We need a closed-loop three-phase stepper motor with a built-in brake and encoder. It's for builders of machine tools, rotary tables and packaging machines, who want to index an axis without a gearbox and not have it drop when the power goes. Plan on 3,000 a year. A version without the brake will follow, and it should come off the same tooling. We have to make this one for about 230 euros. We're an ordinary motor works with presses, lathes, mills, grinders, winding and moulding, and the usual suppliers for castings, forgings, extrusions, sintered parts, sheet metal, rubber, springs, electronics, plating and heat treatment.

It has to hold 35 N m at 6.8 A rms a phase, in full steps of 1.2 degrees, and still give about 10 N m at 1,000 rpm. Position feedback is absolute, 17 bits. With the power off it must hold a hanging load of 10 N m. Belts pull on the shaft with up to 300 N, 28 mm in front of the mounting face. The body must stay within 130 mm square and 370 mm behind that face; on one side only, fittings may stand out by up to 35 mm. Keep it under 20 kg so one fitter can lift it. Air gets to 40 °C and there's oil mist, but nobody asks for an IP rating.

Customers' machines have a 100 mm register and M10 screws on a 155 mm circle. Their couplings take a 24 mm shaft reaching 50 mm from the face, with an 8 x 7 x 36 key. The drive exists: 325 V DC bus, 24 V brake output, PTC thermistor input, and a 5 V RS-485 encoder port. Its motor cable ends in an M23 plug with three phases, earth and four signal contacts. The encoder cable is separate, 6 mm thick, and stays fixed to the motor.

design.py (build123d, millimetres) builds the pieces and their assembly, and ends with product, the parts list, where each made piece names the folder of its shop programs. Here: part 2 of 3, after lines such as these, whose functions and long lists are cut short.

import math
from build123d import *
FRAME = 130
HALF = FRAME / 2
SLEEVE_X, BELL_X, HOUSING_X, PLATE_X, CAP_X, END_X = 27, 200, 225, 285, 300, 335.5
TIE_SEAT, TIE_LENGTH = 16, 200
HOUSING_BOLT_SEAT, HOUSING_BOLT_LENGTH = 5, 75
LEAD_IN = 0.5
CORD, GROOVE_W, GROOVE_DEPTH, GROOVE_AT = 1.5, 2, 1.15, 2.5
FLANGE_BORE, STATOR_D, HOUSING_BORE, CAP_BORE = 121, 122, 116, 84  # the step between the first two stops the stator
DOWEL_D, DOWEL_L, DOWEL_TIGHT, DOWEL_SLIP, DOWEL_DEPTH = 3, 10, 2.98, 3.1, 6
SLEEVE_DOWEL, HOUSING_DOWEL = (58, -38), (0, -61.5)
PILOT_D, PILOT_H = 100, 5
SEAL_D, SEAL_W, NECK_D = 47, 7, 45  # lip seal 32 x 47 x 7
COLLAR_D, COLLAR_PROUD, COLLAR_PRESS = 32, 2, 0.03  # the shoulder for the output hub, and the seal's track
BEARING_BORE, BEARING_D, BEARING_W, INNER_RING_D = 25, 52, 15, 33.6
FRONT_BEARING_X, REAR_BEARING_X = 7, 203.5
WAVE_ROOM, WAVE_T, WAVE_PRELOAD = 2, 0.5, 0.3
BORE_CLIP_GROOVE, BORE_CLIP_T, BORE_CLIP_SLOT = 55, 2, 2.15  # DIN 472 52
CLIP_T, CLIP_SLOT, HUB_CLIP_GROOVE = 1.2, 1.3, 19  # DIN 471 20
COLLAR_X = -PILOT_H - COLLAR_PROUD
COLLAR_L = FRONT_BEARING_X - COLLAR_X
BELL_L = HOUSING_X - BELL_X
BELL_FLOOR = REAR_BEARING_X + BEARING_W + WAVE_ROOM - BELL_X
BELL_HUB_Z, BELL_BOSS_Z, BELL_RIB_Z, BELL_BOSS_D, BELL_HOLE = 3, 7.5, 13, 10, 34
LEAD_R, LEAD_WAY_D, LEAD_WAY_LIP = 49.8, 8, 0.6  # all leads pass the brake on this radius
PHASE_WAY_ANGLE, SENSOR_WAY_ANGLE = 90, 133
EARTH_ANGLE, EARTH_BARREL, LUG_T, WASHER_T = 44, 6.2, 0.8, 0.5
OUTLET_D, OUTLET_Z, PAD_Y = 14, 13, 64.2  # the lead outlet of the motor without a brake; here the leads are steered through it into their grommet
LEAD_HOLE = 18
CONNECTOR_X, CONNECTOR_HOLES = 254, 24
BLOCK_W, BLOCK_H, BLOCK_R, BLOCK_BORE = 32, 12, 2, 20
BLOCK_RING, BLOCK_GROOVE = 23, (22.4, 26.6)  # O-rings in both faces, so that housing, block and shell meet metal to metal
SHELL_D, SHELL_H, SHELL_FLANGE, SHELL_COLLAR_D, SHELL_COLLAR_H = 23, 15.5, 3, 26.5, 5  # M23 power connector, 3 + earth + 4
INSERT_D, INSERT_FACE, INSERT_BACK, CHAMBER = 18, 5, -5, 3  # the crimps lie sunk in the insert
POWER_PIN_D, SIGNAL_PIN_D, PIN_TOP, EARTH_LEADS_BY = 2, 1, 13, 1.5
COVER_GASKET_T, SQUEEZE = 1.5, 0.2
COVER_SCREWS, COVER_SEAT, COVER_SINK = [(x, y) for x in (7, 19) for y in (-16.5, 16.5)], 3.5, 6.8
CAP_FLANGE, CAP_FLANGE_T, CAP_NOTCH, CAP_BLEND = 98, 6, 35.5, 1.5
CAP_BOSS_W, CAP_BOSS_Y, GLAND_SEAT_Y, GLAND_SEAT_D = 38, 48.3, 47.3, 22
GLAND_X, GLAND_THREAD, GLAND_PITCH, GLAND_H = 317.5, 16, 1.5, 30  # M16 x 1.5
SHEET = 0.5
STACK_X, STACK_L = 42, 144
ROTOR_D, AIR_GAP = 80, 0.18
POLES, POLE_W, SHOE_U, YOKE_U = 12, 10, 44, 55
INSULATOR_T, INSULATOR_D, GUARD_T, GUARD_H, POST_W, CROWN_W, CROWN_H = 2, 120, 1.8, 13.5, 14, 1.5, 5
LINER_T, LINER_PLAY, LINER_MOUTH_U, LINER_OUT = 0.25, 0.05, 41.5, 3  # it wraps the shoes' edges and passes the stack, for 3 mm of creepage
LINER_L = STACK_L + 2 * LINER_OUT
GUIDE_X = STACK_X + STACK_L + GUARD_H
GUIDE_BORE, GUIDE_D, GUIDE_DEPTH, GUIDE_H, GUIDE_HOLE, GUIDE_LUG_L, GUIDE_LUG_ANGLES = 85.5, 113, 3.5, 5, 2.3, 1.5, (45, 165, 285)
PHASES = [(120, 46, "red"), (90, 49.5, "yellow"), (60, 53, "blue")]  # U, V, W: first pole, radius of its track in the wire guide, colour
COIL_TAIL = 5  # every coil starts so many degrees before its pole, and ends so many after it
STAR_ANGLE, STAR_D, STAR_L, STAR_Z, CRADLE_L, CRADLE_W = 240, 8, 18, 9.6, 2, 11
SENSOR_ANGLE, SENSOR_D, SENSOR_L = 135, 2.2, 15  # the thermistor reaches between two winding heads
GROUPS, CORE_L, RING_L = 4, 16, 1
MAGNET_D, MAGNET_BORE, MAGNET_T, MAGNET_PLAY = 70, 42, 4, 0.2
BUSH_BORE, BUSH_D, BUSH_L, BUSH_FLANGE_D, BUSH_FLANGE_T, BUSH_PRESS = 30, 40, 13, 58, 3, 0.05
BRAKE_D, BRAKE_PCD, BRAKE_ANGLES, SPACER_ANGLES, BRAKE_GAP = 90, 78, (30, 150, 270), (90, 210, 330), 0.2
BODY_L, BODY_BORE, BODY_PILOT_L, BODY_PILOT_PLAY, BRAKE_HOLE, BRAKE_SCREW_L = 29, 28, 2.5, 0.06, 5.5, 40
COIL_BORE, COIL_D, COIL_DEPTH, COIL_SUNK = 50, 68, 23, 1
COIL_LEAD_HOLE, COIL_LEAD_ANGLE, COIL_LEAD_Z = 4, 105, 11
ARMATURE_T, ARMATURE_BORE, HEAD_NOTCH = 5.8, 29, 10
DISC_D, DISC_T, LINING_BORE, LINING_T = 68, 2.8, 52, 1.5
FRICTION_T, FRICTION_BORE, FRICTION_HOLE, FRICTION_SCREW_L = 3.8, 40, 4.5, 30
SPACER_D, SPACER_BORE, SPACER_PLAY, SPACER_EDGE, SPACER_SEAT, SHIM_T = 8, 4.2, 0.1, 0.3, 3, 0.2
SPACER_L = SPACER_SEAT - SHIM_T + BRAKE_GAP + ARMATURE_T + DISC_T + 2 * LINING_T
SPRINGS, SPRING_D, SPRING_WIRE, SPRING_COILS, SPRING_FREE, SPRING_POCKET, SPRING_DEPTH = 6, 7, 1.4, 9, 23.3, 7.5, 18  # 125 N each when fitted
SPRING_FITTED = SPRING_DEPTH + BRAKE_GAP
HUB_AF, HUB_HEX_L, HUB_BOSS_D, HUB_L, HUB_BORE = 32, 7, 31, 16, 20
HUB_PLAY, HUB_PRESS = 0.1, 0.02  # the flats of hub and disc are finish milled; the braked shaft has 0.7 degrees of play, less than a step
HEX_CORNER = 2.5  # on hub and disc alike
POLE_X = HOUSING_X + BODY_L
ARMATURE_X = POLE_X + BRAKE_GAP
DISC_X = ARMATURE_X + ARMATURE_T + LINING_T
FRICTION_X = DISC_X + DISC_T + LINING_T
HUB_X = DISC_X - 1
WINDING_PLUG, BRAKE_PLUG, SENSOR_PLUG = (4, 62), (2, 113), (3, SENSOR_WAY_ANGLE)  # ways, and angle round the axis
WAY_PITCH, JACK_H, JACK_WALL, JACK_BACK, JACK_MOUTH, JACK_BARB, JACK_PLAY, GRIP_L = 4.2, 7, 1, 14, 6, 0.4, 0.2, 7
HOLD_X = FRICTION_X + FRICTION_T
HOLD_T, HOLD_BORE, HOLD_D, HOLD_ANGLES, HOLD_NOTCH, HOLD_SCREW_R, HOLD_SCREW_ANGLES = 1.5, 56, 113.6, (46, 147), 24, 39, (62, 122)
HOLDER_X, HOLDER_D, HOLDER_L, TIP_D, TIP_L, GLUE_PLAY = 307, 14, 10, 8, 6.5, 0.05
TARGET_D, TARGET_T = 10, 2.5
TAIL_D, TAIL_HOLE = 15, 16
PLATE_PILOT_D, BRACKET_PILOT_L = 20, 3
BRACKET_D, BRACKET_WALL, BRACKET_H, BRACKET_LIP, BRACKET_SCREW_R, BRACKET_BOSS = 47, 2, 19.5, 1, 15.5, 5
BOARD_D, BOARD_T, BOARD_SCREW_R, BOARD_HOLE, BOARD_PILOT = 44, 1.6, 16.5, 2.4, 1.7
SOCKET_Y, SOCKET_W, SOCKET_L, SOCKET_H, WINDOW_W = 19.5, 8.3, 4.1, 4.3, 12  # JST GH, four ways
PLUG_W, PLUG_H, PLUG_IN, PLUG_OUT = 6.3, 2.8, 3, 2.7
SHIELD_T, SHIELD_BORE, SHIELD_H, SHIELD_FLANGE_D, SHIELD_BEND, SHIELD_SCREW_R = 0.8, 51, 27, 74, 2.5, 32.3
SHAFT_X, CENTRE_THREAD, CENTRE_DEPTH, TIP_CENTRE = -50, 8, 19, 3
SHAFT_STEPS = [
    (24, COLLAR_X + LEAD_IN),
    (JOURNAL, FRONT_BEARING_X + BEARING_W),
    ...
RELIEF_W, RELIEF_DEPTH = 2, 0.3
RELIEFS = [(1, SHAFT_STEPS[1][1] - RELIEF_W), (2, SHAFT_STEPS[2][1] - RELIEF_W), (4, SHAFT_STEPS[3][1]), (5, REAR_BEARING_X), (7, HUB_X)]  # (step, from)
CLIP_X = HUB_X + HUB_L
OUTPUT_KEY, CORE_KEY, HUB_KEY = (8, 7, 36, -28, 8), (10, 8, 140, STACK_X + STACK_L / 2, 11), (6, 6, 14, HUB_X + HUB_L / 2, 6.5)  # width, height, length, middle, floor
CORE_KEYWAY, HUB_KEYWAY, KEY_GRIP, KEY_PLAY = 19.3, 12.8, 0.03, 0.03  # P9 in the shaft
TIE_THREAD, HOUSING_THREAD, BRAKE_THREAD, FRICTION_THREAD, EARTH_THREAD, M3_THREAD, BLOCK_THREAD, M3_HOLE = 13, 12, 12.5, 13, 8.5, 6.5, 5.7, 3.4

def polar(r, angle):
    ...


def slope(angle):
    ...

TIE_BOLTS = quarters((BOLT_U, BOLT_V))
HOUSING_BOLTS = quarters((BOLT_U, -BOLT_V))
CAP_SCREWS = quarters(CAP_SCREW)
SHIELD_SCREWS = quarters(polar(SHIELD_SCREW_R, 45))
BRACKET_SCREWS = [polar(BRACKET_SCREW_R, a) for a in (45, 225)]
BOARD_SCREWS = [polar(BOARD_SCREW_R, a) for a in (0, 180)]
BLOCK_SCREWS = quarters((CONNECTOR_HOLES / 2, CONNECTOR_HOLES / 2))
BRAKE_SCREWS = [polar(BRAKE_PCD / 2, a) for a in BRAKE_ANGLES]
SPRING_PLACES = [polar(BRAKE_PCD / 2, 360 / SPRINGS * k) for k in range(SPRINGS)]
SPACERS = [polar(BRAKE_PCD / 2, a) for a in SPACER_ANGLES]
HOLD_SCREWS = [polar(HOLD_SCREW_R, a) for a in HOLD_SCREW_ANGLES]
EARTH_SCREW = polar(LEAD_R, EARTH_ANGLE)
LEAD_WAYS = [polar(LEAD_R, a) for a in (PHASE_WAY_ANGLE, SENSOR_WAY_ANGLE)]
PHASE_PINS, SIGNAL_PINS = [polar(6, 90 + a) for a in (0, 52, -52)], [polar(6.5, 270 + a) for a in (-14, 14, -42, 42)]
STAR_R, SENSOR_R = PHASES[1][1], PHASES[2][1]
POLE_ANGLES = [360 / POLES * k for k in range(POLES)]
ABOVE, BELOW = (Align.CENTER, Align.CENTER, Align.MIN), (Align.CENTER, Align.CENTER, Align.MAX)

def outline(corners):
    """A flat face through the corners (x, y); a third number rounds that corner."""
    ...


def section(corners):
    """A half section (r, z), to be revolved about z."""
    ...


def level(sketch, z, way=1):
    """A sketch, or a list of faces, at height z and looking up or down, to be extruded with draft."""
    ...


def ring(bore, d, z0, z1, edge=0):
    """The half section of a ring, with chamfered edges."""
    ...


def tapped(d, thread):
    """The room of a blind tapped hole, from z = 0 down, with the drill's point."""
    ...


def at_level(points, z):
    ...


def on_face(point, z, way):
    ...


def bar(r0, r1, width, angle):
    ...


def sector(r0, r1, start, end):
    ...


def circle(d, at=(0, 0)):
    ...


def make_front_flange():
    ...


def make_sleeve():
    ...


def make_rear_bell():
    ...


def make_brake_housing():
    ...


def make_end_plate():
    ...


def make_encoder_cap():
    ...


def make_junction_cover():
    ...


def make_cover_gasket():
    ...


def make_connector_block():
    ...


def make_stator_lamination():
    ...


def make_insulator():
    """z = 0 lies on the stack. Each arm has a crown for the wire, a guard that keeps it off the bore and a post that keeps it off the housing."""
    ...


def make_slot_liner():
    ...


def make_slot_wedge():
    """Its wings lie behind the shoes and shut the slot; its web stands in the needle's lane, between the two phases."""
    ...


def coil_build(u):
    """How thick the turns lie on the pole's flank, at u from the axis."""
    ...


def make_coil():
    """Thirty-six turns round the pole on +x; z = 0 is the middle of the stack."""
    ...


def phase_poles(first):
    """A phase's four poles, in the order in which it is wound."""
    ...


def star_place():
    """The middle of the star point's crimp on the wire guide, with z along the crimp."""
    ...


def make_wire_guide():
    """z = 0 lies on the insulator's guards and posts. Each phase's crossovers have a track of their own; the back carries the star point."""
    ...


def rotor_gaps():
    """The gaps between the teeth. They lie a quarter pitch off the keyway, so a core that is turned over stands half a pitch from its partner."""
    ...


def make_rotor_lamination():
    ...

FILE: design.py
def make_rotor_ring():
    """The last sheets of a core form a recess that centres the magnet."""
    with BuildPart() as sheet:
        with BuildSketch():
            Circle(ROTOR_D / 2)
            add([outline(gap) for gap in rotor_gaps()], mode=Mode.SUBTRACT)
            Circle((MAGNET_D + MAGNET_PLAY) / 2, mode=Mode.SUBTRACT)
        extrude(amount=SHEET)
    return sheet.part


def shaft_line(stock=(0,) * len(SHAFT_STEPS)):
    """The shaft's outside from its front end, without grooves. A shoulder has a lead-in, a small step is a ramp; stock is what grinding takes from each step."""
    steps = [(0, 0), *[(d / 2, more) for (d, _), more in zip(SHAFT_STEPS, stock)], (0, 0)]
    line = []
    for before, after, z in zip(steps, steps[1:], [SHAFT_X, *[end for _, end in SHAFT_STEPS]]):
        (small, under), (large, over) = sorted((before, after))
        way, edge = 1 if after > before else -1, LEAD_IN if large - small > 1 else large - small
        foot = [(small + under, z), (large - edge, z)] if large - small > 1 else [(small + under, z + way * under)]
        line += [*foot, (large + over, z + way * (edge + over))][::way]
    return line[1:-1]


def make_shaft():
    """z = 0 lies in the mounting face."""
    with BuildPart() as shaft:
        revolve(section([(0, SHAFT_X), *shaft_line(), (0, SHAFT_STEPS[-1][1])]), Axis.Z)
        for step, z in RELIEFS:
            d = SHAFT_STEPS[step][0]
            revolve(section(ring(d - 2 * RELIEF_DEPTH, d + 1, z, z + RELIEF_W)), Axis.Z, mode=Mode.SUBTRACT)
        revolve(section(ring(HUB_CLIP_GROOVE, HUB_BORE + 1, CLIP_X, CLIP_X + CLIP_SLOT)), Axis.Z, mode=Mode.SUBTRACT)
        for width, height, length, middle, floor in (OUTPUT_KEY, CORE_KEY, HUB_KEY):
            with BuildSketch(Plane((0, floor, middle), x_dir=(0, 0, 1), z_dir=(0, 1, 0))):
                SlotOverall(length + 0.2, width - KEY_GRIP)
            extrude(amount=height, mode=Mode.SUBTRACT)
        with Locations(Plane((0, 0, SHAFT_X), z_dir=(0, 0, -1))):
            add(tapped(CENTRE_THREAD, CENTRE_DEPTH), mode=Mode.SUBTRACT)
            Cone(0, CENTRE_THREAD / 2 + 1, (CENTRE_THREAD / 2 + 1) / slope(30), align=BELOW, mode=Mode.SUBTRACT)  # centre hole DIN 332 D
        with Locations((0, 0, SHAFT_STEPS[-1][1])):
            Cone(0, TIP_CENTRE / 2, TIP_CENTRE / 2 / slope(30), align=BELOW, mode=Mode.SUBTRACT)
    return shaft.part


def bush_line():
    """The bush's outside, from its small end to the face that bears on the stack."""
    return [(BUSH_D / 2 - LEAD_IN, BUSH_L), (BUSH_D / 2, BUSH_L - LEAD_IN), (BUSH_D / 2, BUSH_FLANGE_T), (BUSH_FLANGE_D / 2 - LEAD_IN, BUSH_FLANGE_T), (BUSH_FLANGE_D / 2, BUSH_FLANGE_T - LEAD_IN), (BUSH_FLANGE_D / 2, 0)]


def bore_line(d, length, edge=LEAD_IN):
    return [(d / 2 + edge, 0), (d / 2, edge), (d / 2, length - edge), (d / 2 + edge, length)]


def make_rotor_bush():
    with BuildPart() as bush:
        revolve(section([*bush_line(), *bore_line(BUSH_BORE, BUSH_L)]), Axis.Z)
    return bush.part


def collar_line():
    """The collar's outside, from the face that takes the hub; the long taper leads the seal's lip on."""
    r = COLLAR_D / 2
    return [(r - LEAD_IN, 0), (r, 3 * LEAD_IN), (r, COLLAR_L - 0.3), (r - 0.3, COLLAR_L)]


def make_shaft_collar():
    with BuildPart() as collar:
        revolve(section([*collar_line(), *bore_line(BEARING_BORE - COLLAR_PRESS, COLLAR_L, 0.3)[::-1]]), Axis.Z)
    return collar.part


# ---------------------------------------------------------------- brake

def brake_plate_outline(bore):
    """Armature and friction plate: the notches pass the three screws that hold the brake on the bell."""
    with BuildSketch() as sketch:
        Circle(BRAKE_D / 2)
        with Locations(*BRAKE_SCREWS):
            Circle(HEAD_NOTCH / 2, mode=Mode.SUBTRACT)
        for angle in BRAKE_ANGLES:
            add(bar(BRAKE_PCD / 2, BRAKE_D, HEAD_NOTCH, angle), mode=Mode.SUBTRACT)
        fillet([v for v in sketch.vertices() if abs(abs(Vector(v)) - BRAKE_D / 2) < 0.01 and abs(v.Y) > 0.01], 1)
        Circle(bore / 2, mode=Mode.SUBTRACT)
    return sketch.sketch


def make_friction_plate():
    with BuildPart() as plate:
        extrude(brake_plate_outline(FRICTION_BORE), FRICTION_T)
        with at_level(SPACERS, FRICTION_T):
            Hole(FRICTION_HOLE / 2)
        with at_level(HOLD_SCREWS, FRICTION_T):
            Hole(3 / 2)  # M3
    return plate.part


def hub_hexagon(flats):
    """The hexagon that carries the brake's torque from the disc to the hub."""
    with BuildSketch() as sketch:
        RegularPolygon(flats / 2, 6, major_radius=False)
        fillet(sketch.vertices(), HEX_CORNER)
    return sketch.sketch


def make_friction_disc():
    """The steel carrier of the two linings; its hexagon slides on the hub."""
    with BuildPart() as disc:
        with BuildSketch():
            Circle(DISC_D / 2)
        extrude(amount=DISC_T)
        extrude(hub_hexagon(HUB_AF), DISC_T, mode=Mode.SUBTRACT)
    return disc.part


def make_friction_lining():
    return make_tube(LINING_BORE, DISC_D, LINING_T)


def make_armature():
    with BuildPart() as armature:
        extrude(brake_plate_outline(ARMATURE_BORE), ARMATURE_T)
        with at_level(SPACERS, ARMATURE_T):
            Hole(SPACER_D / 2)
    return armature.part


def body_line():
    """The magnet body's outside, from the pilot's end over its back to the pole face."""
    r, pilot = BRAKE_D / 2, (BELL_HOLE - BODY_PILOT_PLAY) / 2
    return [(pilot - LEAD_IN, -BODY_PILOT_L), (pilot, LEAD_IN - BODY_PILOT_L), (pilot, 0), (r - LEAD_IN, 0), (r, LEAD_IN), (r, BODY_L - LEAD_IN), (r - LEAD_IN, BODY_L)]


def body_bore():
    return [(r, z - BODY_PILOT_L) for r, z in bore_line(BODY_BORE, BODY_PILOT_L + BODY_L)]


def make_brake_body():
    """z = 0 is its back, which lies on the bell."""
    with BuildPart() as body:
        revolve(section([*body_line(), *body_bore()[::-1]]), Axis.Z)
        revolve(section(ring(COIL_BORE, COIL_D, BODY_L - COIL_DEPTH, BODY_L)), Axis.Z, mode=Mode.SUBTRACT)
        with at_level(SPRING_PLACES, BODY_L):
            Hole(SPRING_POCKET / 2, SPRING_DEPTH)
        with at_level(BRAKE_SCREWS, BODY_L):
            Hole(BRAKE_HOLE / 2)
        with at_level(SPACERS, BODY_L):
            Hole(SPACER_D / 2, SPACER_SEAT)
        with at_level(SPACERS, BODY_L - SPACER_SEAT):
            add(tapped(4, FRICTION_THREAD), mode=Mode.SUBTRACT)
        with Locations(Plane((*polar(BRAKE_D / 2, COIL_LEAD_ANGLE), COIL_LEAD_Z), z_dir=(*polar(1, COIL_LEAD_ANGLE), 0))):
            Hole(COIL_LEAD_HOLE / 2, (BRAKE_D - COIL_D) / 2 + 1)
    return body.part


def hub_line():
    """The hub as turned: a bevel that leads the hexagon into the disc, and the round boss."""
    flat, boss = HUB_AF / 2 - LEAD_IN, HUB_BOSS_D / 2
    return [(flat, 0), (flat + 3.5, 0.9), (flat + 3.5, HUB_HEX_L), (boss, HUB_HEX_L), (boss, HUB_L - LEAD_IN), (boss - LEAD_IN, HUB_L)]


def make_brake_hub():
    with BuildPart() as hub:
        extrude(hub_hexagon(HUB_AF - HUB_PLAY), HUB_L)
        revolve(section([*bore_line(HUB_BORE, HUB_L)[::-1], *hub_line()]), Axis.Z, mode=Mode.INTERSECT)
        extrude(level(bar(0, HUB_KEYWAY, HUB_KEY[0] + KEY_PLAY, 0), 0), HUB_L, mode=Mode.SUBTRACT)
    return hub.part


def jack_width(ways):
    return ways * WAY_PITCH + 2 * JACK_WALL


def make_socket_holder():
    """The sockets snap into its windows. The notch at the top passes the connector's leads, the large hole a screw's head."""
    with BuildPart() as holder:
        with BuildSketch() as plan:
            add(sector(HOLD_BORE / 2, HOLD_D / 2, *HOLD_ANGLES))
            add(bar(BRAKE_D / 2, HOLD_D, HOLD_NOTCH, 90), mode=Mode.SUBTRACT)
            fillet(plan.vertices(), 1.5)
            for ways, angle in (WINDING_PLUG, BRAKE_PLUG, SENSOR_PLUG):
                add(bar(LEAD_R - (JACK_H + JACK_PLAY) / 2, LEAD_R + (JACK_H + JACK_PLAY) / 2, jack_width(ways) + JACK_PLAY, angle), mode=Mode.SUBTRACT)
            with Locations(SPACERS[0]):
                Circle(SPACER_D / 2, mode=Mode.SUBTRACT)
            with Locations(*HOLD_SCREWS):
                Circle(M3_HOLE / 2, mode=Mode.SUBTRACT)
        extrude(amount=HOLD_T)
    return holder.part


def make_tube(bore, d, length, edge=0):
    with BuildPart() as tube:
        revolve(section(ring(bore, d, 0, length, edge)), Axis.Z)
    return tube.part


def make_brake_sleeve():
    return make_tube(SPACER_BORE, SPACER_D - SPACER_PLAY, SPACER_L, SPACER_EDGE)


def make_brake_spring():
    return make_tube(SPRING_D - 2 * SPRING_WIRE, SPRING_D, SPRING_FITTED)


# ---------------------------------------------------------------- encoder

def holder_bore():
    seat, floor = (TARGET_D + GLUE_PLAY) / 2, HOLDER_L - TARGET_T
    return [(seat + 0.3, HOLDER_L), (seat, HOLDER_L - 0.3), (seat, floor), (TIP_D / 2, floor), (TIP_D / 2, LEAD_IN), (TIP_D / 2 + LEAD_IN, 0)]


def make_magnet_holder():
    with BuildPart() as holder:
        revolve(section([*holder_bore(), (HOLDER_D / 2, 0), (HOLDER_D / 2, HOLDER_L - LEAD_IN), (HOLDER_D / 2 - LEAD_IN, HOLDER_L)]), Axis.Z)
    return holder.part


def make_encoder_bracket():
    r, top, pilot, seat = BRACKET_D / 2, BRACKET_H + BRACKET_LIP, PLATE_PILOT_D / 2 - 0.05, BOARD_D / 2 + 0.1
    inside = r - BRACKET_WALL - top * slope(1) - 0.2
    with BuildPart() as bracket:
        nose = [(TAIL_HOLE / 2 + 0.1, BRACKET_WALL), (TAIL_HOLE / 2, -BRACKET_PILOT_L), (pilot - 0.4, -BRACKET_PILOT_L), (pilot, 0.4 - BRACKET_PILOT_L), (pilot, 0)]
        cup = [*nose, (r, 0), (r - top * slope(0.5), top), (seat, top), (seat, BRACKET_H), (inside + top * slope(1), BRACKET_H), (inside, BRACKET_WALL, 1)]
        revolve(section(cup), Axis.Z)
        for at, angle in zip(BOARD_SCREWS, (0, 180)):
            extrude(level(circle(BRACKET_BOSS + 0.3, at), BRACKET_WALL), BRACKET_H - BRACKET_WALL, taper=0.6)
            extrude(level(bar(BOARD_SCREW_R, r - 1, 2, angle), BRACKET_WALL), BRACKET_H - BRACKET_WALL - 1, taper=0.6)
            extrude(level(circle(BOARD_PILOT + 0.1, at), BRACKET_H, -1), 7, taper=0.6, mode=Mode.SUBTRACT)
        notch = [(-WINDOW_W / 2 - 0.3, top), (-WINDOW_W / 2, BRACKET_H - 6, 1), (WINDOW_W / 2, BRACKET_H - 6, 1), (WINDOW_W / 2 + 0.3, top)]
        extrude(section(notch), r, dir=(0, 1, 0), mode=Mode.SUBTRACT)
        with at_level(BRACKET_SCREWS, BRACKET_WALL):
            Hole(M3_HOLE / 2, BRACKET_WALL + 1)
    return bracket.part


def make_encoder_board():
    """The parts stand on top, and face the magnet."""
    with BuildPart() as board:
        with BuildSketch():
            Circle(BOARD_D / 2)
            with Locations(*BOARD_SCREWS):
                Circle(BOARD_HOLE / 2, mode=Mode.SUBTRACT)
        extrude(amount=BOARD_T)
    return board.part


def shield_line(out):
    """The shield's inside (out = 0) or outside (out = its thickness), from the axis to the rim."""
    r = SHIELD_BORE / 2 + out
    return [(0, SHIELD_H - SHIELD_T + out), (r, SHIELD_H - SHIELD_T + out, SHIELD_BEND + out), (r, out, SHIELD_BEND + SHIELD_T - out), (SHIELD_FLANGE_D / 2, out)]


# The slot is open through the flange, so that the shield goes on and off over the plugged cable
SHIELD_SLOT = [(-WINDOW_W / 2, -1), (WINDOW_W / 2, -1), *[(side * WINDOW_W / 2, GLAND_X - CAP_X + 5, 3) for side in (1, -1)]]


def make_encoder_shield():
    with BuildPart() as shield:
        revolve(section(shield_line(0) + shield_line(SHIELD_T)[::-1]), Axis.Z)
        with at_level(SHIELD_SCREWS, SHIELD_T):
            Hole(M3_HOLE / 2, 2)
        extrude(section(SHIELD_SLOT), SHIELD_BORE, dir=(0, 1, 0), mode=Mode.SUBTRACT)
    return shield.part


# ---------------------------------------------------------------- bought parts

def shank(d, length):
    return [(0, -length), (0.38 * d, -length), (d / 2, 0.12 * d - length), (d / 2, 0)]


def make_cap_screw(d, length):
    """ISO 4762."""
    head, key = {3: (5.5, 2.5), 4: (7, 3), 5: (8.5, 4), 6: (10, 5)}[d]
    with BuildPart() as screw:
        revolve(section([*shank(d, length), (head / 2, 0), (head / 2, 0.9 * d), (0.45 * head, d), (0, d)]), Axis.Z)
        with BuildSketch(Plane.XY.offset(d)):
            RegularPolygon(key / 2, 6, major_radius=False)
        extrude(amount=-0.55 * d, mode=Mode.SUBTRACT)
    return screw.part


def make_pan_screw(d, length):
    """ISO 7045, and the tapping screw with the same head."""
    head, high = {2.2: (4.2, 1.8), 3: (5.6, 2.4), 4: (8, 3.1)}[d]
    with BuildPart() as screw:
        revolve(section([*shank(d, length), (head / 2, 0), (head / 2, high, high / 2), (0, high)]), Axis.Z)
        with BuildSketch(Plane.XY.offset(high)):
            Rectangle(head / 2, d / 5)
            Rectangle(d / 5, head / 2)
        extrude(amount=-high / 2, mode=Mode.SUBTRACT)
    return screw.part


def make_key(width, height, length, *_):
    """DIN 6885 A, lying along z on y = 0."""
    with BuildPart() as key:
        with BuildSketch(Plane((0, 0, 0), x_dir=(0, 0, 1), z_dir=(0, 1, 0))):
            SlotOverall(length, width)
        extrude(amount=height)
        chamfer(key.edges().group_by(Axis.Y)[-1], 0.3)
    return key.part


def make_circlip(groove, width, thick):
    """DIN 471, or DIN 472 with a negative width: an open ring with two eyes."""
    eye = groove / 2 + width * 0.75
    with BuildPart() as clip:
        revolve(section(ring(*sorted((groove, groove + 2 * width)), 0, thick)), Axis.Z)
        with Locations((-3.5, eye), (3.5, eye)):
            Cylinder(abs(width) * 0.6, thick, align=ABOVE)
            Hole(1)
        extrude(level(bar(0, groove, 3, 90), 0), thick, mode=Mode.SUBTRACT)
    return clip.part


def make_o_ring(bore):
    with BuildPart() as seal:
        Torus((bore - 2.5 + CORD) / 2, CORD / 2)
    return seal.part


def make_lip_seal():
    lip, case = COLLAR_D / 2, SEAL_D / 2
    with BuildPart() as seal:
        revolve(section([(lip + 0.5, 0), (case, 0), (case, SEAL_W), (case - 2, SEAL_W), (case - 2, 2), (lip + 3, 2), (lip + 2.5, SEAL_W - 1), (lip + 1, SEAL_W - 1), (lip - 0.2, SEAL_W - 2.5), (lip + 0.5, 2)]), Axis.Z)
    return seal.part


def make_wave_spring():
    """Three waves, pressed in by 1.5; they are drawn only a little higher than their room."""
    rise = (WAVE_ROOM + WAVE_PRELOAD - WAVE_T) / 2
    rims = [Edge.make_spline([(*polar(d / 2, a), rise * (1 + math.cos(math.radians(3 * a)))) for a in range(0, 360, 15)], periodic=True) for d in (43, BEARING_D - 1)]
    with BuildPart() as spring:
        add(Solid.extrude(Face.make_surface_from_curves(*rims), (0, 0, WAVE_T)))
    return spring.part


def make_connector():
    """The flanged shell with its M23 coupling thread; z = 0 lies on the block."""
    r, collar, barrel = SHELL_D / 2, SHELL_COLLAR_D / 2, BLOCK_BORE / 2 - 0.1
    ridges = [c for k in range(5) for c in ((r, 7 + 1.5 * k), (r - 0.6, 7.5 + 1.5 * k), (r, 8 + 1.5 * k))]
    with BuildPart() as connector:
        with BuildSketch():
            RectangleRounded(BLOCK_W, BLOCK_W, BLOCK_R)
            Circle(INSERT_D / 2, mode=Mode.SUBTRACT)
        extrude(amount=SHELL_FLANGE)
        outside = [(barrel - 0.3, -3), (barrel, -2.7), (barrel, 0), (collar, 0), (collar, SHELL_COLLAR_H, 0.5), (r, SHELL_COLLAR_H), *ridges, (r, SHELL_H - 0.5), (r - 0.5, SHELL_H)]
        revolve(section([*outside, (r - 1.5, SHELL_H), (r - 1.5, INSERT_FACE), (INSERT_D / 2, INSERT_FACE), (INSERT_D / 2, -3)]), Axis.Z)
        extrude(level(bar(INSERT_D / 2, r - 1, 2, 180), INSERT_FACE), SHELL_H - INSERT_FACE - 1)  # key
        with at_level(BLOCK_SCREWS, SHELL_FLANGE):
            Hole(1.6, SHELL_FLANGE + 1)
    return connector.part


def make_connector_insert():
    with BuildPart() as insert:
        revolve(section(ring(0, INSERT_D, INSERT_BACK, INSERT_FACE, 0.3)), Axis.Z)
        for pins, d in (([(0, 0), *PHASE_PINS], POWER_PIN_D), (SIGNAL_PINS, SIGNAL_PIN_D)):
            with Locations(*[on_face(at, INSERT_BACK, -1) for at in pins]):
                CounterBoreHole(d / 2, d / 2 + 0.3, CHAMBER)
    return insert.part


def make_connector_pin(d=POWER_PIN_D, top=PIN_TOP):
    """Its crimp barrel ends on the floor of its chamber, its collar lies on the insert's face."""
    r, floor = d / 2, INSERT_BACK + CHAMBER
    with BuildPart() as pin:
        barrel = [(0, floor - 1), (r + 0.25, floor - 1), (r + 0.25, floor), (r, floor)]
        collar = [(r, INSERT_FACE), (r + 0.25, INSERT_FACE), (r + 0.25, INSERT_FACE + 0.5), (r, INSERT_FACE + 0.5)]
        revolve(section([*barrel, *collar, (r, top, 0.8 * r), (0, top)]), Axis.Z)
    return pin.part


def plug_nose(ways, grip=0):
    """The section of a plug's nose; the cut corner keys it."""
    w, h = (ways * WAY_PITCH + grip) / 2, JACK_H / 2 - JACK_WALL
    return outline([(-w, -h), (w, -h), (w, h - 1.5), (w - 1.5, h), (-w, h)])


def make_lead_socket(ways):
    """A single-row socket for a panel: its shoulder lies on z = 0, and its barbs catch behind the sheet."""
    w, catch = jack_width(ways) / 2, HOLD_T + 0.05
    side = [(w, -JACK_BACK), (w, -2), (w + 1.5, -2), (w + 1.5, 0), (w, 0), (w, catch), (w + JACK_PLAY / 2 + JACK_BARB, catch), (w, JACK_MOUTH - 1), (w, JACK_MOUTH)]
    with BuildPart() as socket:
        extrude(section([*side, *[(-x, z) for x, z in side[::-1]]]), JACK_H / 2, both=True)
        extrude(level(plug_nose(ways), JACK_MOUTH, -1), JACK_MOUTH + 2, mode=Mode.SUBTRACT)
    return socket.part


def make_lead_plug(ways):
    with BuildPart() as plug:
        extrude(level(plug_nose(ways, 0.06), JACK_MOUTH, -1), JACK_MOUTH + 2)
        with Locations((0, 0, JACK_MOUTH)):
            Box(jack_width(ways) - JACK_WALL, JACK_H - JACK_WALL, GRIP_L, align=ABOVE)
        with Locations((0, -JACK_H / 2, JACK_MOUTH)):
            Box(3.5, 3, GRIP_L - 1, align=ABOVE)  # latch
    return plug.part


def make_gland():
    """z = 0 bears on the cap."""
    with BuildPart() as gland:
        revolve(section([(0, -8), (GLAND_THREAD / 2, -8), (GLAND_THREAD / 2, 0), (9, 0), (9, 10), (11, 10), (11, 23.5), (10.5, 23.5), (10.5, GLAND_H, 5), (0, GLAND_H)]), Axis.Z)
        for flats, z0, z1 in ((19, 0, 5), (22.2, 9.5, 21.5)):
            with BuildPart(mode=Mode.PRIVATE) as nut:
                with BuildSketch(Plane.XY.offset(z0)):
                    RegularPolygon(flats / 2, 6, major_radius=False)
                extrude(amount=z1 - z0)
                revolve(section(ring(0, flats * 1.16, z0, z1, 1.2)), Axis.Z, mode=Mode.INTERSECT)
            add(nut.part)
        with Locations((0, 0, GLAND_H)):
            CounterBoreHole(3.25, 5.2, 3)
    return gland.part


def make_earth_lug():
    """A ring terminal whose barrel is bent up."""
    with BuildPart() as lug:
        with BuildSketch():
            Circle(4)
            add(bar(0, EARTH_BARREL, 3.6, 0))
            Circle(2.15, mode=Mode.SUBTRACT)
        extrude(amount=LUG_T)
        with Locations((EARTH_BARREL, 0)):
            Cylinder(1.8, 9, align=ABOVE)
    return lug.part


def make_grommet(hole, wall, lip):
    """It lines a hole from z = 0 down, with a lip on each side."""
    r = hole / 2
    with BuildPart() as grommet:
        revolve(section([(r - 1.2, 1, 0.5), (r + lip, 1), (r + lip, 0), (r, 0), (r, -wall), (r + lip, -wall), (r + lip, -wall - 1), (r - 1.2, -wall - 1, 0.5)]), Axis.Z)
    return grommet.part


def make_star_crimp():
    r, end = STAR_D / 2, STAR_L / 2
    with BuildPart() as crimp:
        revolve(section([(0, -end), (r, -end), (r, end, 3), (0, end)]), Axis.Z)
    return crimp.part


def make_encoder_socket():
    """It hangs under z = 0, with its mouth at y = 0."""
    with BuildPart() as socket:
        Box(SOCKET_W, SOCKET_L, SOCKET_H, align=(Align.CENTER, Align.MAX, Align.MAX))
        with Locations((0, 0, -SOCKET_H / 2)):
            Box(PLUG_W, PLUG_IN, PLUG_H, align=(Align.CENTER, Align.MAX, Align.CENTER), mode=Mode.SUBTRACT)
    return socket.part


def make_encoder_plug():
    with BuildPart() as plug:
        with Locations((0, (PLUG_OUT - PLUG_IN) / 2, -SOCKET_H / 2)):
            Box(PLUG_W + 0.06, PLUG_IN + PLUG_OUT, PLUG_H)
        with Locations((0, PLUG_OUT / 2, -SOCKET_H / 2 - PLUG_H / 2)):
            Box(2.5, PLUG_OUT, 2)  # latch
    return plug.part


def race(play):
    """The ball track that keeps the two rings of a bearing together."""
    r, middle = INNER_RING_D / 2 + play, BEARING_W / 2
    return section([(r + 1, middle - 2), (r + 1, middle + 2), (r, middle + 2), (r - 0.8, middle + 1), (r - 0.8, middle - 1), (r, middle - 2)])


def make_inner_ring():
    with BuildPart() as inner:
        revolve(section(ring(BEARING_BORE, INNER_RING_D, 0, BEARING_W, 0.3)), Axis.Z)
        revolve(race(0), Axis.Z, mode=Mode.SUBTRACT)
    return inner.part


def make_outer_ring():
    with BuildPart() as outer:
        revolve(section(ring(INNER_RING_D + 0.1, BEARING_D, 0, BEARING_W, 0.3)), Axis.Z)
        revolve(race(0.05), Axis.Z)
    return outer.part


# ---------------------------------------------------------------- places

def on_axis(x, angle=0, at=(0, 0), over=False):
    """A piece's place along the motor; over turns it end for end."""
    return Location(Plane.YZ) * Pos(at[0], at[1] + HALF, x) * Rot(0, 0, angle) * Rot(0, 180 * over, 0)


def spot(x, at=(0, 0)):
    return [x, at[0], at[1] + HALF]


def sheets(x, length, over=False):
    return [on_axis(x + SHEET * (k + over), over=over) for k in range(round(length / SHEET))]


GROUP_L = 2 * CORE_L + MAGNET_T
GROUP_XS = [STACK_X + GROUP_L * g for g in range(GROUPS)]
# North cores lie as stamped and south cores are turned over: N S, S N, N S, S N
CORES = [(x + side * (CORE_L + MAGNET_T), (g + side) % 2 == 1) for g, x in enumerate(GROUP_XS) for side in (0, 1)]
RINGS = [(x + CORE_L + side * (MAGNET_T - RING_L), (g + side) % 2 == 1) for g, x in enumerate(GROUP_XS) for side in (0, 1)]
CONNECTOR_Z = FRAME + BLOCK_H
COVER_Z = HALF + PAD_Y + COVER_GASKET_T * (1 - SQUEEZE)
BOARD_X = CAP_X + BRACKET_H
O_RING_AT = GROOVE_AT + GROOVE_W / 2


def socket_place(plug):
    return on_axis(HOLD_X, plug[1] - 90, polar(LEAD_R, plug[1]))


# ---------------------------------------------------------------- wiring

FORE, AFT, DOWN = [-1, 0, 0], [1, 0, 0], [0, 0, -1]
POWER_WIRE, SIGNAL_WIRE, COIL_WIRE, ENCODER_WIRES = 2, 1.2, 1.2, 2
TRACK_X, GUIDE_BACK_X, STAR_X = GUIDE_X + GUIDE_DEPTH - 1, GUIDE_X + GUIDE_H, GUIDE_X + STAR_Z
SOCKET_BACK_X, PLUG_BACK_X = HOLD_X - JACK_BACK + 0.5, HOLD_X + JACK_MOUTH + GRIP_L - 0.5
# Where the connector's leads lie over the brake, and how far their slack loops stand behind the plugs
PHASE_LANES, EARTH_LANE, SIGNAL_LANES = [((6, 51), 6.5), ((3.7, 48), 8.5), ((3.2, 51), 10.5)], ((0, 50), 12.5), [(-7, 49), (-7, 52), (-4.8, 48), (-4.8, 51)]
ENCODER_LOOP_R = 32


def cable(d, colour, *stations):
    return {"d": d, "finish": colour, "through": [["housing", [round(v, 2) for v in point], [round(v, 3) for v in Vector(way).normalized()]] for point, way in stations]}


def round_about(x, r, angle, way):
    return spot(x, polar(r, angle)), [0, *polar(way, angle + 90)]


def shifted(point, r, angle):
    return tuple(a + b for a, b in zip(point, polar(r, angle)))


def contact(plug, k):
    """The place of a plug's k-th way, counted clockwise."""
    ways, angle = plug
    return shifted(polar(LEAD_R, angle), (k - (ways - 1) / 2) * WAY_PITCH, angle - 90)


def sideways(x, start, end, radius):
    """The straight run across the axis between two bends of that radius."""
    run = Vector(0, end[0] - start[0], end[1] - start[1])
    shares = (radius / run.length, 1 - radius / run.length) if run.length > 2 * radius + 2 else (0.5,)
    return [(Vector(spot(x, start)) + run * share, run) for share in shares]


def coil_tail(r, angle):
    return spot(STACK_X + STACK_L + CROWN_H + coil_build(r) - 0.5, polar(r, angle))


def phase_cables(k, first, r, colour):
    """From the socket through four coils in series to the star point. Each coil of each phase is entered on the same flank."""
    poles, bundle = phase_poles(first), polar(1.25, 210 - 120 * k)
    way, hole = shifted(bundle, LEAD_R, PHASE_WAY_ANGLE), polar(r, first + COIL_TAIL)
    feed = [(spot(SOCKET_BACK_X, contact(WINDING_PLUG, k)), FORE), (spot(HOUSING_X + 1, way), FORE), (spot(BELL_X + BELL_FLOOR - 1, way), FORE)]
    if math.dist(way, hole) > 12:
        feed += sideways(GUIDE_BACK_X + 7, way, hole, 7)
    leads = [cable(POWER_WIRE, f"{colour} plastic", *feed, (spot(GUIDE_BACK_X, hole), FORE), (coil_tail(r, first + COIL_TAIL), FORE))]
    for pole in poles[:-1]:
        track = [round_about(TRACK_X, r, pole - step, -1) for step in (10, 28, 45, 62, 80)]
        leads.append(cable(COIL_WIRE, "copper", (coil_tail(r, pole - COIL_TAIL), AFT), *track, (coil_tail(r, pole - 90 + COIL_TAIL), FORE)))
    last = (poles[-1] - COIL_TAIL) % 360
    back = [round_about(STAR_X, r, angle, 1) for angle in range(last + 7, STAR_ANGLE - 20, 20)]
    mouth = shifted(polar(STAR_R + (r - STAR_R) * 0.6, STAR_ANGLE), STAR_L / 2 - 0.5, STAR_ANGLE - 90)
    crimp = (spot(STAR_X, mouth), [0, *polar(1, STAR_ANGLE + 90)])
    return [*leads, cable(POWER_WIRE, "white plastic", (coil_tail(r, last), AFT), (spot(GUIDE_BACK_X - 1, polar(r, last)), AFT), *back, crimp)]

def pigtail(d, colour, pin, lane, loop, end):
    """From a pin of the connector down through the housing's wall, back over the brake, and in a slack loop to its plug."""
    x, y, wall, bend = CONNECTOR_X + pin[0], pin[1], HOUSING_BORE / 2 - 1, 3 * d
    drop = [([x, y, CONNECTOR_Z + INSERT_BACK + CHAMBER - 0.5], DOWN), ([x, y, HALF + wall], DOWN)]
    over = [(spot(x + wall - lane[1], lane), AFT), (spot(PLUG_BACK_X + loop - bend, lane), AFT)]
    into = [(spot(PLUG_BACK_X + loop - bend, end), FORE), (spot(PLUG_BACK_X, end), FORE)]
    return cable(d, f"{colour} plastic", *drop, *over, *sideways(PLUG_BACK_X + loop, lane, end, bend), *into)


def pigtails():
    phases = [pigtail(POWER_WIRE, colour, pin, *lane, contact(WINDING_PLUG, k)) for k, ((*_, colour), pin, lane) in enumerate(zip(PHASES, PHASE_PINS, PHASE_LANES))]
    ends = [(contact(BRAKE_PLUG, 1), 4, "brown"), (contact(BRAKE_PLUG, 0), 5, "white"), (contact(SENSOR_PLUG, 0), 6, "black"), (contact(SENSOR_PLUG, 2), 6.5, "black")]
    signals = [pigtail(SIGNAL_WIRE, colour, pin, lane, loop, end) for pin, lane, (end, loop, colour) in zip(SIGNAL_PINS, SIGNAL_LANES, ends)]
    return [*phases, pigtail(POWER_WIRE, "green", (0, 0), *EARTH_LANE, contact(WINDING_PLUG, 3)), *signals]


def earth_cable():
    barrel = shifted(EARTH_SCREW, EARTH_BARREL, EARTH_ANGLE + 90)
    return cable(POWER_WIRE, "green plastic", (spot(SOCKET_BACK_X, contact(WINDING_PLUG, 3)), FORE), (spot(HOUSING_X + 8, barrel), FORE))


def brake_cable(k, colour):
    """From the socket to the coil, through the side of the magnet body."""
    x, inward = HOUSING_X + COIL_LEAD_Z, [0, *polar(-1, COIL_LEAD_ANGLE)]
    at = lambda r: shifted(polar(r, COIL_LEAD_ANGLE), 0.7 - 1.4 * k, COIL_LEAD_ANGLE + 90)
    side = [(spot(x + 5, at(LEAD_R)), FORE), (spot(x, at(BRAKE_D / 2)), inward), (spot(x, at(COIL_D / 2 - 0.5)), inward)]
    return cable(SIGNAL_WIRE, f"{colour} plastic", (spot(SOCKET_BACK_X, contact(BRAKE_PLUG, k)), FORE), *side)


def sensor_cable(k):
    way, bead = (shifted(polar(r, angle), 0.6 * (1 - k), angle + 90) for r, angle in ((LEAD_R, SENSOR_WAY_ANGLE), (SENSOR_R, SENSOR_ANGLE)))
    through = [(spot(HOUSING_X + 1, way), FORE), (spot(BELL_X + BELL_FLOOR - 1, way), FORE)]
    return cable(1, "black plastic", (spot(SOCKET_BACK_X, contact(SENSOR_PLUG, k)), FORE), *through, (spot(GUIDE_BACK_X + 0.5, bead), FORE))


def encoder_cables():
    """The jacket ends inside the gland. Its four cores make one loose turn round the shield, so that the cap lifts 200 mm clear of the plug.
    The cable runs on to the drive, and is drawn only to the gland's mouth."""
    stripped = HALF + GLAND_SEAT_Y - 7
    loop = [round_about(GLAND_X, ENCODER_LOOP_R + r, angle, -1) for angle, r in ((78, 1.5), *[(a, 0) for a in range(45, -240, -45)], (103, -2))]
    cores = cable(ENCODER_WIRES, "grey plastic", ([GLAND_X, 0, stripped], DOWN), *loop, ([GLAND_X, 0, HALF + SOCKET_Y + PLUG_OUT], DOWN))
    return [cable(6, "black rubber", ([GLAND_X, 0, HALF + GLAND_SEAT_Y + GLAND_H - 3], DOWN), ([GLAND_X, 0, stripped], DOWN)), cores]


if __name__ == "__main__":
    stator_lamination, rotor_lamination, rotor_ring = make_stator_lamination(), make_rotor_lamination(), make_rotor_ring()
    insulator, slot_liner, slot_wedge, coil, bush = make_insulator(), make_slot_liner(), make_slot_wedge(), make_coil(), make_rotor_bush()
    rotor_magnet = make_tube(MAGNET_BORE, MAGNET_D, MAGNET_T, 0.3)
    inner_ring, outer_ring = make_inner_ring(), make_outer_ring()
    housing_o_ring, block_o_ring = make_o_ring(HOUSING_BORE), make_o_ring(BLOCK_RING + 2.5)
    brake_sleeve, brake_spring, lining, shim = make_brake_sleeve(), make_brake_spring(), make_friction_lining(), make_tube(4.05, SPACER_D - 0.05, SHIM_T)
    pin, signal_pin, connector = make_connector_pin(), make_connector_pin(SIGNAL_PIN_D), Pos(CONNECTOR_X, 0, CONNECTOR_Z)
    tie_bolt, housing_bolt, brake_screw = make_cap_screw(6, TIE_LENGTH), make_cap_screw(6, HOUSING_BOLT_LENGTH), make_cap_screw(5, BRAKE_SCREW_L)
    cap_screw, cover_screw, connector_screw = make_cap_screw(3, 10), make_pan_screw(3, 10), make_cap_screw(3, 20)
    encoder_screw, board_screw = make_pan_screw(3, 6), make_pan_screw(2.2, 6.5)
    plate_screw, holder_screw, toothed_washer = make_cap_screw(4, FRICTION_SCREW_L), make_pan_screw(3, 5), make_tube(3.2, 6, WASHER_T)
    dowel, bell_grommet = make_tube(0, DOWEL_D, DOWEL_L, DOWEL_D / 10), make_grommet(LEAD_WAY_D, BELL_L - BELL_FLOOR, LEAD_WAY_LIP)
    dowel_places = [(SLEEVE_X, SLEEVE_DOWEL), (BELL_X, SLEEVE_DOWEL), (HOUSING_X, HOUSING_DOWEL), (PLATE_X, HOUSING_DOWEL)]
    assembly = Compound(children=[
        on_axis(SLEEVE_X) * make_sleeve(),  # Sleeve-1
        on_axis(0) * make_front_flange(),  # Front flange-1
        on_axis(BELL_X) * make_rear_bell(),  # Rear bell-1
        on_axis(HOUSING_X) * make_brake_housing(),  # Brake housing-1
        on_axis(PLATE_X) * make_end_plate(),  # End plate-1
        on_axis(CAP_X) * make_encoder_cap(),  # Encoder cap-1
        *[on_axis(BELL_X + TIE_SEAT, at=at) * tie_bolt for at in TIE_BOLTS],  # Tie bolt
        *[on_axis(PLATE_X + HOUSING_BOLT_SEAT, at=at) * housing_bolt for at in HOUSING_BOLTS],  # Housing bolt
        *[on_axis(CAP_X + CAP_FLANGE_T, at=at) * cap_screw for at in CAP_SCREWS],  # Cap screw
        *[on_axis(x - DOWEL_L / 2, at=at) * dowel for x, at in dowel_places],  # Dowel
        on_axis(SLEEVE_X + O_RING_AT) * make_o_ring(FLANGE_BORE),  # Flange O-ring-1
        on_axis(BELL_X - O_RING_AT) * make_o_ring(STATOR_D),  # Sleeve O-ring-1
        *[on_axis(x) * housing_o_ring for x in (HOUSING_X + O_RING_AT, PLATE_X - O_RING_AT)],  # Housing O-ring
        on_axis(CAP_X + O_RING_AT) * make_o_ring(CAP_BORE),  # Cap O-ring-1
        on_axis(-PILOT_H) * make_lip_seal(),  # Shaft seal-1
        *[place * stator_lamination for place in sheets(STACK_X, STACK_L)],  # Stator lamination
        *[place * insulator for place in (on_axis(STACK_X, over=True), on_axis(STACK_X + STACK_L))],  # Insulator
        *[on_axis(STACK_X - LINER_OUT + k % 2 * LINER_L, a + 180 / POLES + k % 2 * 180, over=k % 2) * slot_liner for k, a in enumerate(POLE_ANGLES)],  # Slot liner
        *[on_axis(STACK_X - LINER_OUT, a + 180 / POLES) * slot_wedge for a in POLE_ANGLES],  # Slot wedge
        *[on_axis(STACK_X + STACK_L / 2, a) * coil for a in POLE_ANGLES],  # Stator coil
        on_axis(GUIDE_X) * make_wire_guide(),  # Wire guide-1
        on_axis(GUIDE_X) * Location(star_place()) * make_star_crimp(),  # Star point crimp-1
        on_axis(GUIDE_BACK_X + 1 - SENSOR_L, at=polar(SENSOR_R, SENSOR_ANGLE)) * make_tube(0, SENSOR_D, SENSOR_L, 0.3),  # Thermistor-1
        on_axis(0) * make_shaft(),  # Shaft-1
        on_axis(COLLAR_X) * make_shaft_collar(),  # Shaft collar-1
        on_axis(OUTPUT_KEY[3], at=(0, OUTPUT_KEY[4])) * make_key(*OUTPUT_KEY),  # Output key-1
        on_axis(CORE_KEY[3], at=(0, CORE_KEY[4])) * make_key(*CORE_KEY),  # Core key-1
        on_axis(HUB_KEY[3], at=(0, HUB_KEY[4])) * make_key(*HUB_KEY),  # Hub key-1
        *[place * rotor_lamination for x, over in CORES for place in sheets(x, CORE_L, over)],  # Rotor lamination
        *[place * rotor_ring for x, over in RINGS for place in sheets(x, RING_L, over)],  # Rotor ring
        *[on_axis(x + CORE_L) * rotor_magnet for x in GROUP_XS],  # Rotor magnet
        *[place * bush for place in (on_axis(STACK_X, over=True), on_axis(STACK_X + STACK_L))],  # Rotor bush
        *[on_axis(x) * inner_ring for x in (FRONT_BEARING_X, REAR_BEARING_X)],  # Bearing inner ring
        *[on_axis(x) * outer_ring for x in (FRONT_BEARING_X, REAR_BEARING_X)],  # Bearing outer ring
        on_axis(FRONT_BEARING_X + BEARING_W) * make_circlip(BORE_CLIP_GROOVE, -4.7, BORE_CLIP_T),  # Bore circlip-1
        on_axis(REAR_BEARING_X + BEARING_W - WAVE_PRELOAD / 2) * make_wave_spring(),  # Wave spring-1
        on_axis(HUB_X, 90) * make_brake_hub(),  # Brake hub-1
        on_axis(CLIP_X) * make_circlip(HUB_CLIP_GROOVE, 2.6, CLIP_T),  # Hub circlip-1
        on_axis(HOUSING_X) * make_brake_body(),  # Brake body-1
        on_axis(POLE_X - COIL_DEPTH) * make_tube(COIL_BORE + 0.2, COIL_D - 0.2, COIL_DEPTH - COIL_SUNK, 0.8),  # Brake coil-1
        *[on_axis(POLE_X - SPRING_DEPTH, at=at) * brake_spring for at in SPRING_PLACES],  # Brake spring
        *[on_axis(POLE_X - SPACER_SEAT, at=at) * shim for at in SPACERS],  # Brake shim
        *[on_axis(FRICTION_X - SPACER_L, at=at) * brake_sleeve for at in SPACERS],  # Brake sleeve
        on_axis(ARMATURE_X) * make_armature(),  # Armature-1
        on_axis(DISC_X, 90) * make_friction_disc(),  # Friction disc-1
        *[on_axis(x) * lining for x in (DISC_X - LINING_T, DISC_X + DISC_T)],  # Friction lining
        on_axis(FRICTION_X) * make_friction_plate(),  # Friction plate-1
        *[on_axis(HOLD_X, at=at) * plate_screw for at in SPACERS],  # Plate screw
        *[on_axis(POLE_X, at=at) * brake_screw for at in BRAKE_SCREWS],  # Brake screw
        on_axis(HOLD_X) * make_socket_holder(),  # Socket holder-1
        *[on_axis(HOLD_X + HOLD_T, at=at) * holder_screw for at in HOLD_SCREWS],  # Holder screw
        socket_place(WINDING_PLUG) * make_lead_socket(WINDING_PLUG[0]),  # Winding socket-1
        socket_place(WINDING_PLUG) * make_lead_plug(WINDING_PLUG[0]),  # Winding plug-1
        socket_place(BRAKE_PLUG) * make_lead_socket(BRAKE_PLUG[0]),  # Brake socket-1
        socket_place(BRAKE_PLUG) * make_lead_plug(BRAKE_PLUG[0]),  # Brake plug-1
        socket_place(SENSOR_PLUG) * make_lead_socket(SENSOR_PLUG[0]),  # Thermistor socket-1
        socket_place(SENSOR_PLUG) * make_lead_plug(SENSOR_PLUG[0]),  # Thermistor plug-1
        on_axis(HOLDER_X) * make_magnet_holder(),  # Magnet holder-1
        on_axis(HOLDER_X + HOLDER_L - TARGET_T) * make_tube(0, TARGET_D, TARGET_T, 0.15),  # Encoder magnet-1
        on_axis(CAP_X) * make_encoder_bracket(),  # Encoder bracket-1
        on_axis(BOARD_X + BOARD_T, over=True) * make_encoder_board(),  # Encoder board-1
        on_axis(CAP_X) * make_encoder_shield(),  # Encoder shield-1
        on_axis(BOARD_X, at=(0, SOCKET_Y)) * make_encoder_socket(),  # Encoder socket-1
        on_axis(BOARD_X, at=(0, SOCKET_Y)) * make_encoder_plug(),  # Encoder plug-1
        *[on_axis(CAP_X + BRACKET_WALL, at=at) * encoder_screw for at in BRACKET_SCREWS],  # Encoder screw
        *[on_axis(CAP_X + SHIELD_T, at=at) * encoder_screw for at in SHIELD_SCREWS],  # Encoder screw
        *[on_axis(BOARD_X + BOARD_T, at=at) * board_screw for at in BOARD_SCREWS],  # Board screw
        Pos(GLAND_X, 0, HALF + GLAND_SEAT_Y) * make_gland(),  # Cable gland-1
        *[Pos(CONNECTOR_X, 0, z) * block_o_ring for z in (FRAME + GROOVE_DEPTH / 2, CONNECTOR_Z - GROOVE_DEPTH / 2)],  # Block O-ring
        Pos(CONNECTOR_X, 0, FRAME) * make_connector_block(),  # Connector block-1
        connector * make_connector(),  # Power connector-1
        connector * make_connector_insert(),  # Connector insert-1
        *[connector * Pos(*at) * pin for at in PHASE_PINS],  # Connector pin
        connector * make_connector_pin(top=PIN_TOP + EARTH_LEADS_BY),  # Earth pin-1
        *[connector * Pos(*at) * signal_pin for at in SIGNAL_PINS],  # Signal pin
        *[connector * Pos(x, y, SHELL_FLANGE) * toothed_washer for x, y in BLOCK_SCREWS],  # Toothed washer
        *[connector * Pos(x, y, SHELL_FLANGE + WASHER_T) * connector_screw for x, y in BLOCK_SCREWS],  # Connector screw
        on_axis(HOUSING_X, EARTH_ANGLE + 90, EARTH_SCREW) * make_earth_lug(),  # Earth lug-1
        on_axis(HOUSING_X + LUG_T, at=EARTH_SCREW) * make_tube(4.3, 8, WASHER_T),  # Earth washer-1
        on_axis(HOUSING_X + LUG_T + WASHER_T, at=EARTH_SCREW) * make_pan_screw(4, 8),  # Earth screw-1
        *[on_axis(HOUSING_X, at=at) * bell_grommet for at in LEAD_WAYS],  # Bell grommet
        Pos(CONNECTOR_X, 0, FRAME) * make_grommet(LEAD_HOLE, HALF - HOUSING_BORE / 2 + 0.8, 0.9),  # Housing grommet-1
        Pos(BELL_X, 0, HALF + PAD_Y - COVER_GASKET_T * SQUEEZE / 2) * make_cover_gasket(),  # Cover gasket-1
        Pos(BELL_X, 0, COVER_Z) * make_junction_cover(),  # Junction cover-1
        *[Pos(BELL_X + x, y, COVER_Z + COVER_SEAT) * toothed_washer for x, y in COVER_SCREWS],  # Toothed washer
        *[Pos(BELL_X + x, y, COVER_Z + COVER_SEAT + WASHER_T) * cover_screw for x, y in COVER_SCREWS],  # Cover screw
    ])

    copies = lambda name, count, first=1: [f"{name}-{k}" for k in range(first, first + count)]
    stator_sheets = copies("Stator lamination", round(STACK_L / SHEET))
    core_sheets, ring_sheets = round(CORE_L / SHEET), round(RING_L / SHEET)
    cores = [copies("Rotor lamination", core_sheets, 1 + k * core_sheets) for k in range(len(CORES))]
    recesses = [copies("Rotor ring", ring_sheets, 1 + k * ring_sheets) for k in range(len(RINGS))]
    halves = [cores[k] + recesses[k] if k % 2 == 0 else recesses[k] + cores[k] for k in range(len(CORES))]
    rotor_stack = [c for g in range(GROUPS) for c in (*halves[2 * g], f"Rotor magnet-{g + 1}", *halves[2 * g + 1])]
    bonded = lambda stack: [[a, b, "glue"] for a, b in zip(stack, stack[1:])]
    behind = lambda *names, travel=30: {"put": list(names), "from": [1, 0, 0], "travel": travel}
    ahead = lambda *names, travel=30: {"put": list(names), "from": [-1, 0, 0], "travel": travel}
    above = lambda *names, travel=30: {"put": list(names), "from": [0, 0, 1], "travel": travel}
    stacked = lambda name, stack: {"group": name, "steps": [{"put": stack[:1]}, *[behind(sheet, travel=2 * SHEET) for sheet in stack[1:]]]}
    packs = [stator_sheets[k:k + core_sheets] for k in range(0, len(stator_sheets), core_sheets)]
    over_tip = lambda x: math.ceil(SHAFT_STEPS[-1][1] - x) + 2
    onto_shaft = [step for g, x in enumerate(GROUP_XS) for step in (
        behind(f"@core {2 * g + 1}", travel=over_tip(x)), behind(f"Rotor magnet-{g + 1}", travel=over_tip(x + CORE_L)), behind(f"@core {2 * g + 2}", travel=over_tip(x + CORE_L)))]
    made = lambda folder, material, finish, **more: {"folder": folder, "material": material, "finish": finish, **more}
    inline = lambda kind, ways, grams: {"bought": f"single-row {kind}, {ways} ways at 4.2, 600 V 9 A, 125 C, with crimp contacts", "material": "PA6", "finish": "white plastic", "grams": grams}
    lead_sockets, lead_plugs = ([f"{name} {kind}-1" for name in ("Winding", "Brake", "Thermistor")] for kind in ("socket", "plug"))
    connector_parts = ["Power connector-1", "Connector insert-1", "Earth pin-1", *copies("Connector pin", 3), *copies("Signal pin", 4)]
    PAINT = "#1c1d1f paint"
    CONNECTOR = "circular flange connector M23, 3 + 4 crimp pins and a leading earth pin bonded to the shell, 630 V 20 A"

    product = {
        "name": "Closed-loop three-phase stepper motor, 130 mm frame, with brake and encoder",
        "yearly": 3000,
        "pieces": {
            "Sleeve": made("sleeve", "aluminium 6063-T6", PAINT),
            "Front flange": made("front_flange", "aluminium A380", PAINT),
            "Rear bell": made("rear_bell", "aluminium A380", PAINT),
            "Brake housing": made("brake_housing", "aluminium 6063-T6", PAINT),
            "End plate": made("end_plate", "aluminium A380", PAINT),
            "Encoder cap": made("encoder_cap", "aluminium A380", PAINT),
            "Junction cover": made("junction_cover", "aluminium A380", PAINT),
            "Connector block": made("connector_block", "aluminium 6061-T6", PAINT),
            "Cover gasket": made("cover_gasket", "rubber NBR", "black rubber"),
            "Stator lamination": made("stator_lamination", "steel DC01", "steel"),
            "Insulator": made("insulator", "PBT-GF30 V0", "white plastic"),
            "Slot liner": made("slot_liner", "PET", "white plastic"),
            "Slot wedge": made("slot_wedge", "PET", "white plastic"),
            "Wire guide": made("wire_guide", "PBT-GF30 V0", "white plastic"),
            "Shaft": made("shaft", "stainless steel 303", "stainless steel"),
            "Shaft collar": made("shaft_collar", "stainless steel 420", "stainless steel"),
            "Rotor lamination": made("rotor_lamination", "steel DC01", "steel"),
            "Rotor ring": made("rotor_ring", "steel DC01", "steel"),
            "Rotor bush": made("rotor_bush", "aluminium 6061-T6", "aluminium"),
            "Brake hub": made("brake_hub", "steel C45", "blackened steel"),
            "Friction plate": made("friction_plate", "stainless steel 304", "stainless steel"),
            "Friction disc": made("friction_disc", "stainless steel 430", "stainless steel"),
            "Friction lining": made("friction_lining", "bakelite", "brown plastic"),
            "Socket holder": made("socket_holder", "galvanised steel DX51D", "zinc steel"),
            "Armature": made("armature", "mild steel S235", "zinc steel"),
            "Brake body": made("brake_body", "mild steel S235", "zinc steel"),
            "Brake sleeve": made("brake_sleeve", "stainless steel 303", "stainless steel"),
            "Brake spring": made("brake_spring", "spring steel", "steel"),
            "Magnet holder": made("magnet_holder", "brass C360", "brass"),
            "Encoder bracket": made("encoder_bracket", "PBT-GF30", "black plastic"),
            "Encoder board": made("encoder_board", "FR4", "green"),
            "Encoder shield": made("encoder_shield", "steel DC01", "zinc steel"),
            # Only the wire of the coils is bought: the maker winds them, and each is drawn as one solid
            "Stator coil": {"bought": "enamelled copper wire 1.12 mm class F, wound in place to a coil of 36 turns", "material": "copper", "finish": "copper", "grams": 110},
            "Brake coil": {"bought": "brake coil 24 V 26 W, 860 turns of enamelled copper wire 0.4 mm class H, taped", "material": "copper", "finish": "copper", "grams": 179},
            "Rotor magnet": {"bought": "NdFeB ring magnet N38SH 70 x 42 x 4, axially magnetised", "material": "steel", "finish": "nickel", "grams": 74},
            "Encoder magnet": {"bought": "NdFeB disc magnet N35SH 10 x 2.5, diametrically magnetised, for 150 C", "material": "steel", "finish": "nickel", "grams": 1.5},
            "Thermistor": {"bought": "PTC winding thermistor DIN 44081, trips at 120 C, sleeved, with insulated leads", "material": "PET", "finish": "grey plastic", "grams": 0.3},
            "Bearing inner ring": {"bought": "BEARING 6205", "grams": 40},
            "Bearing outer ring": {"bought": "BEARING 6205", "grams": 88},
            "Wave spring": {"bought": "wave spring washer 43 x 51 x 0.5, 3.5 high when free", "material": "spring steel", "finish": "blackened steel", "flexible": True},
            "Bore circlip": {"bought": "circlip DIN 472 52 x 2", "material": "spring steel", "finish": "blackened steel", "flexible": True},
            "Hub circlip": {"bought": "circlip DIN 471 20 x 1.2", "material": "spring steel", "finish": "blackened steel", "flexible": True},
            "Output key": {"bought": "parallel key DIN 6885 A 8 x 7 x 36", "material": "steel C45", "finish": "steel"},
            "Core key": {"bought": "parallel key DIN 6885 A 10 x 8 x 140, A4", "material": "stainless steel 316", "finish": "stainless steel"},
            "Hub key": {"bought": "parallel key DIN 6885 A 6 x 6 x 14", "material": "steel C45", "finish": "steel"},
            "Shaft seal": {"bought": "radial shaft seal DIN 3760 A 32 x 47 x 7 NBR", "material": "rubber NBR", "finish": "black rubber", "grams": 11},
            "Flange O-ring": {"bought": "ORING 118.5x1.5", "material": "rubber NBR"},
            "Block O-ring": {"bought": f"ORING {BLOCK_RING}x1.5", "material": "rubber NBR"},
            "Sleeve O-ring": {"bought": "ORING 119.5x1.5", "material": "rubber NBR"},
            "Housing O-ring": {"bought": "ORING 113.5x1.5", "material": "rubber NBR"},
            "Cap O-ring": {"bought": "ORING 81.5x1.5", "material": "rubber NBR"},
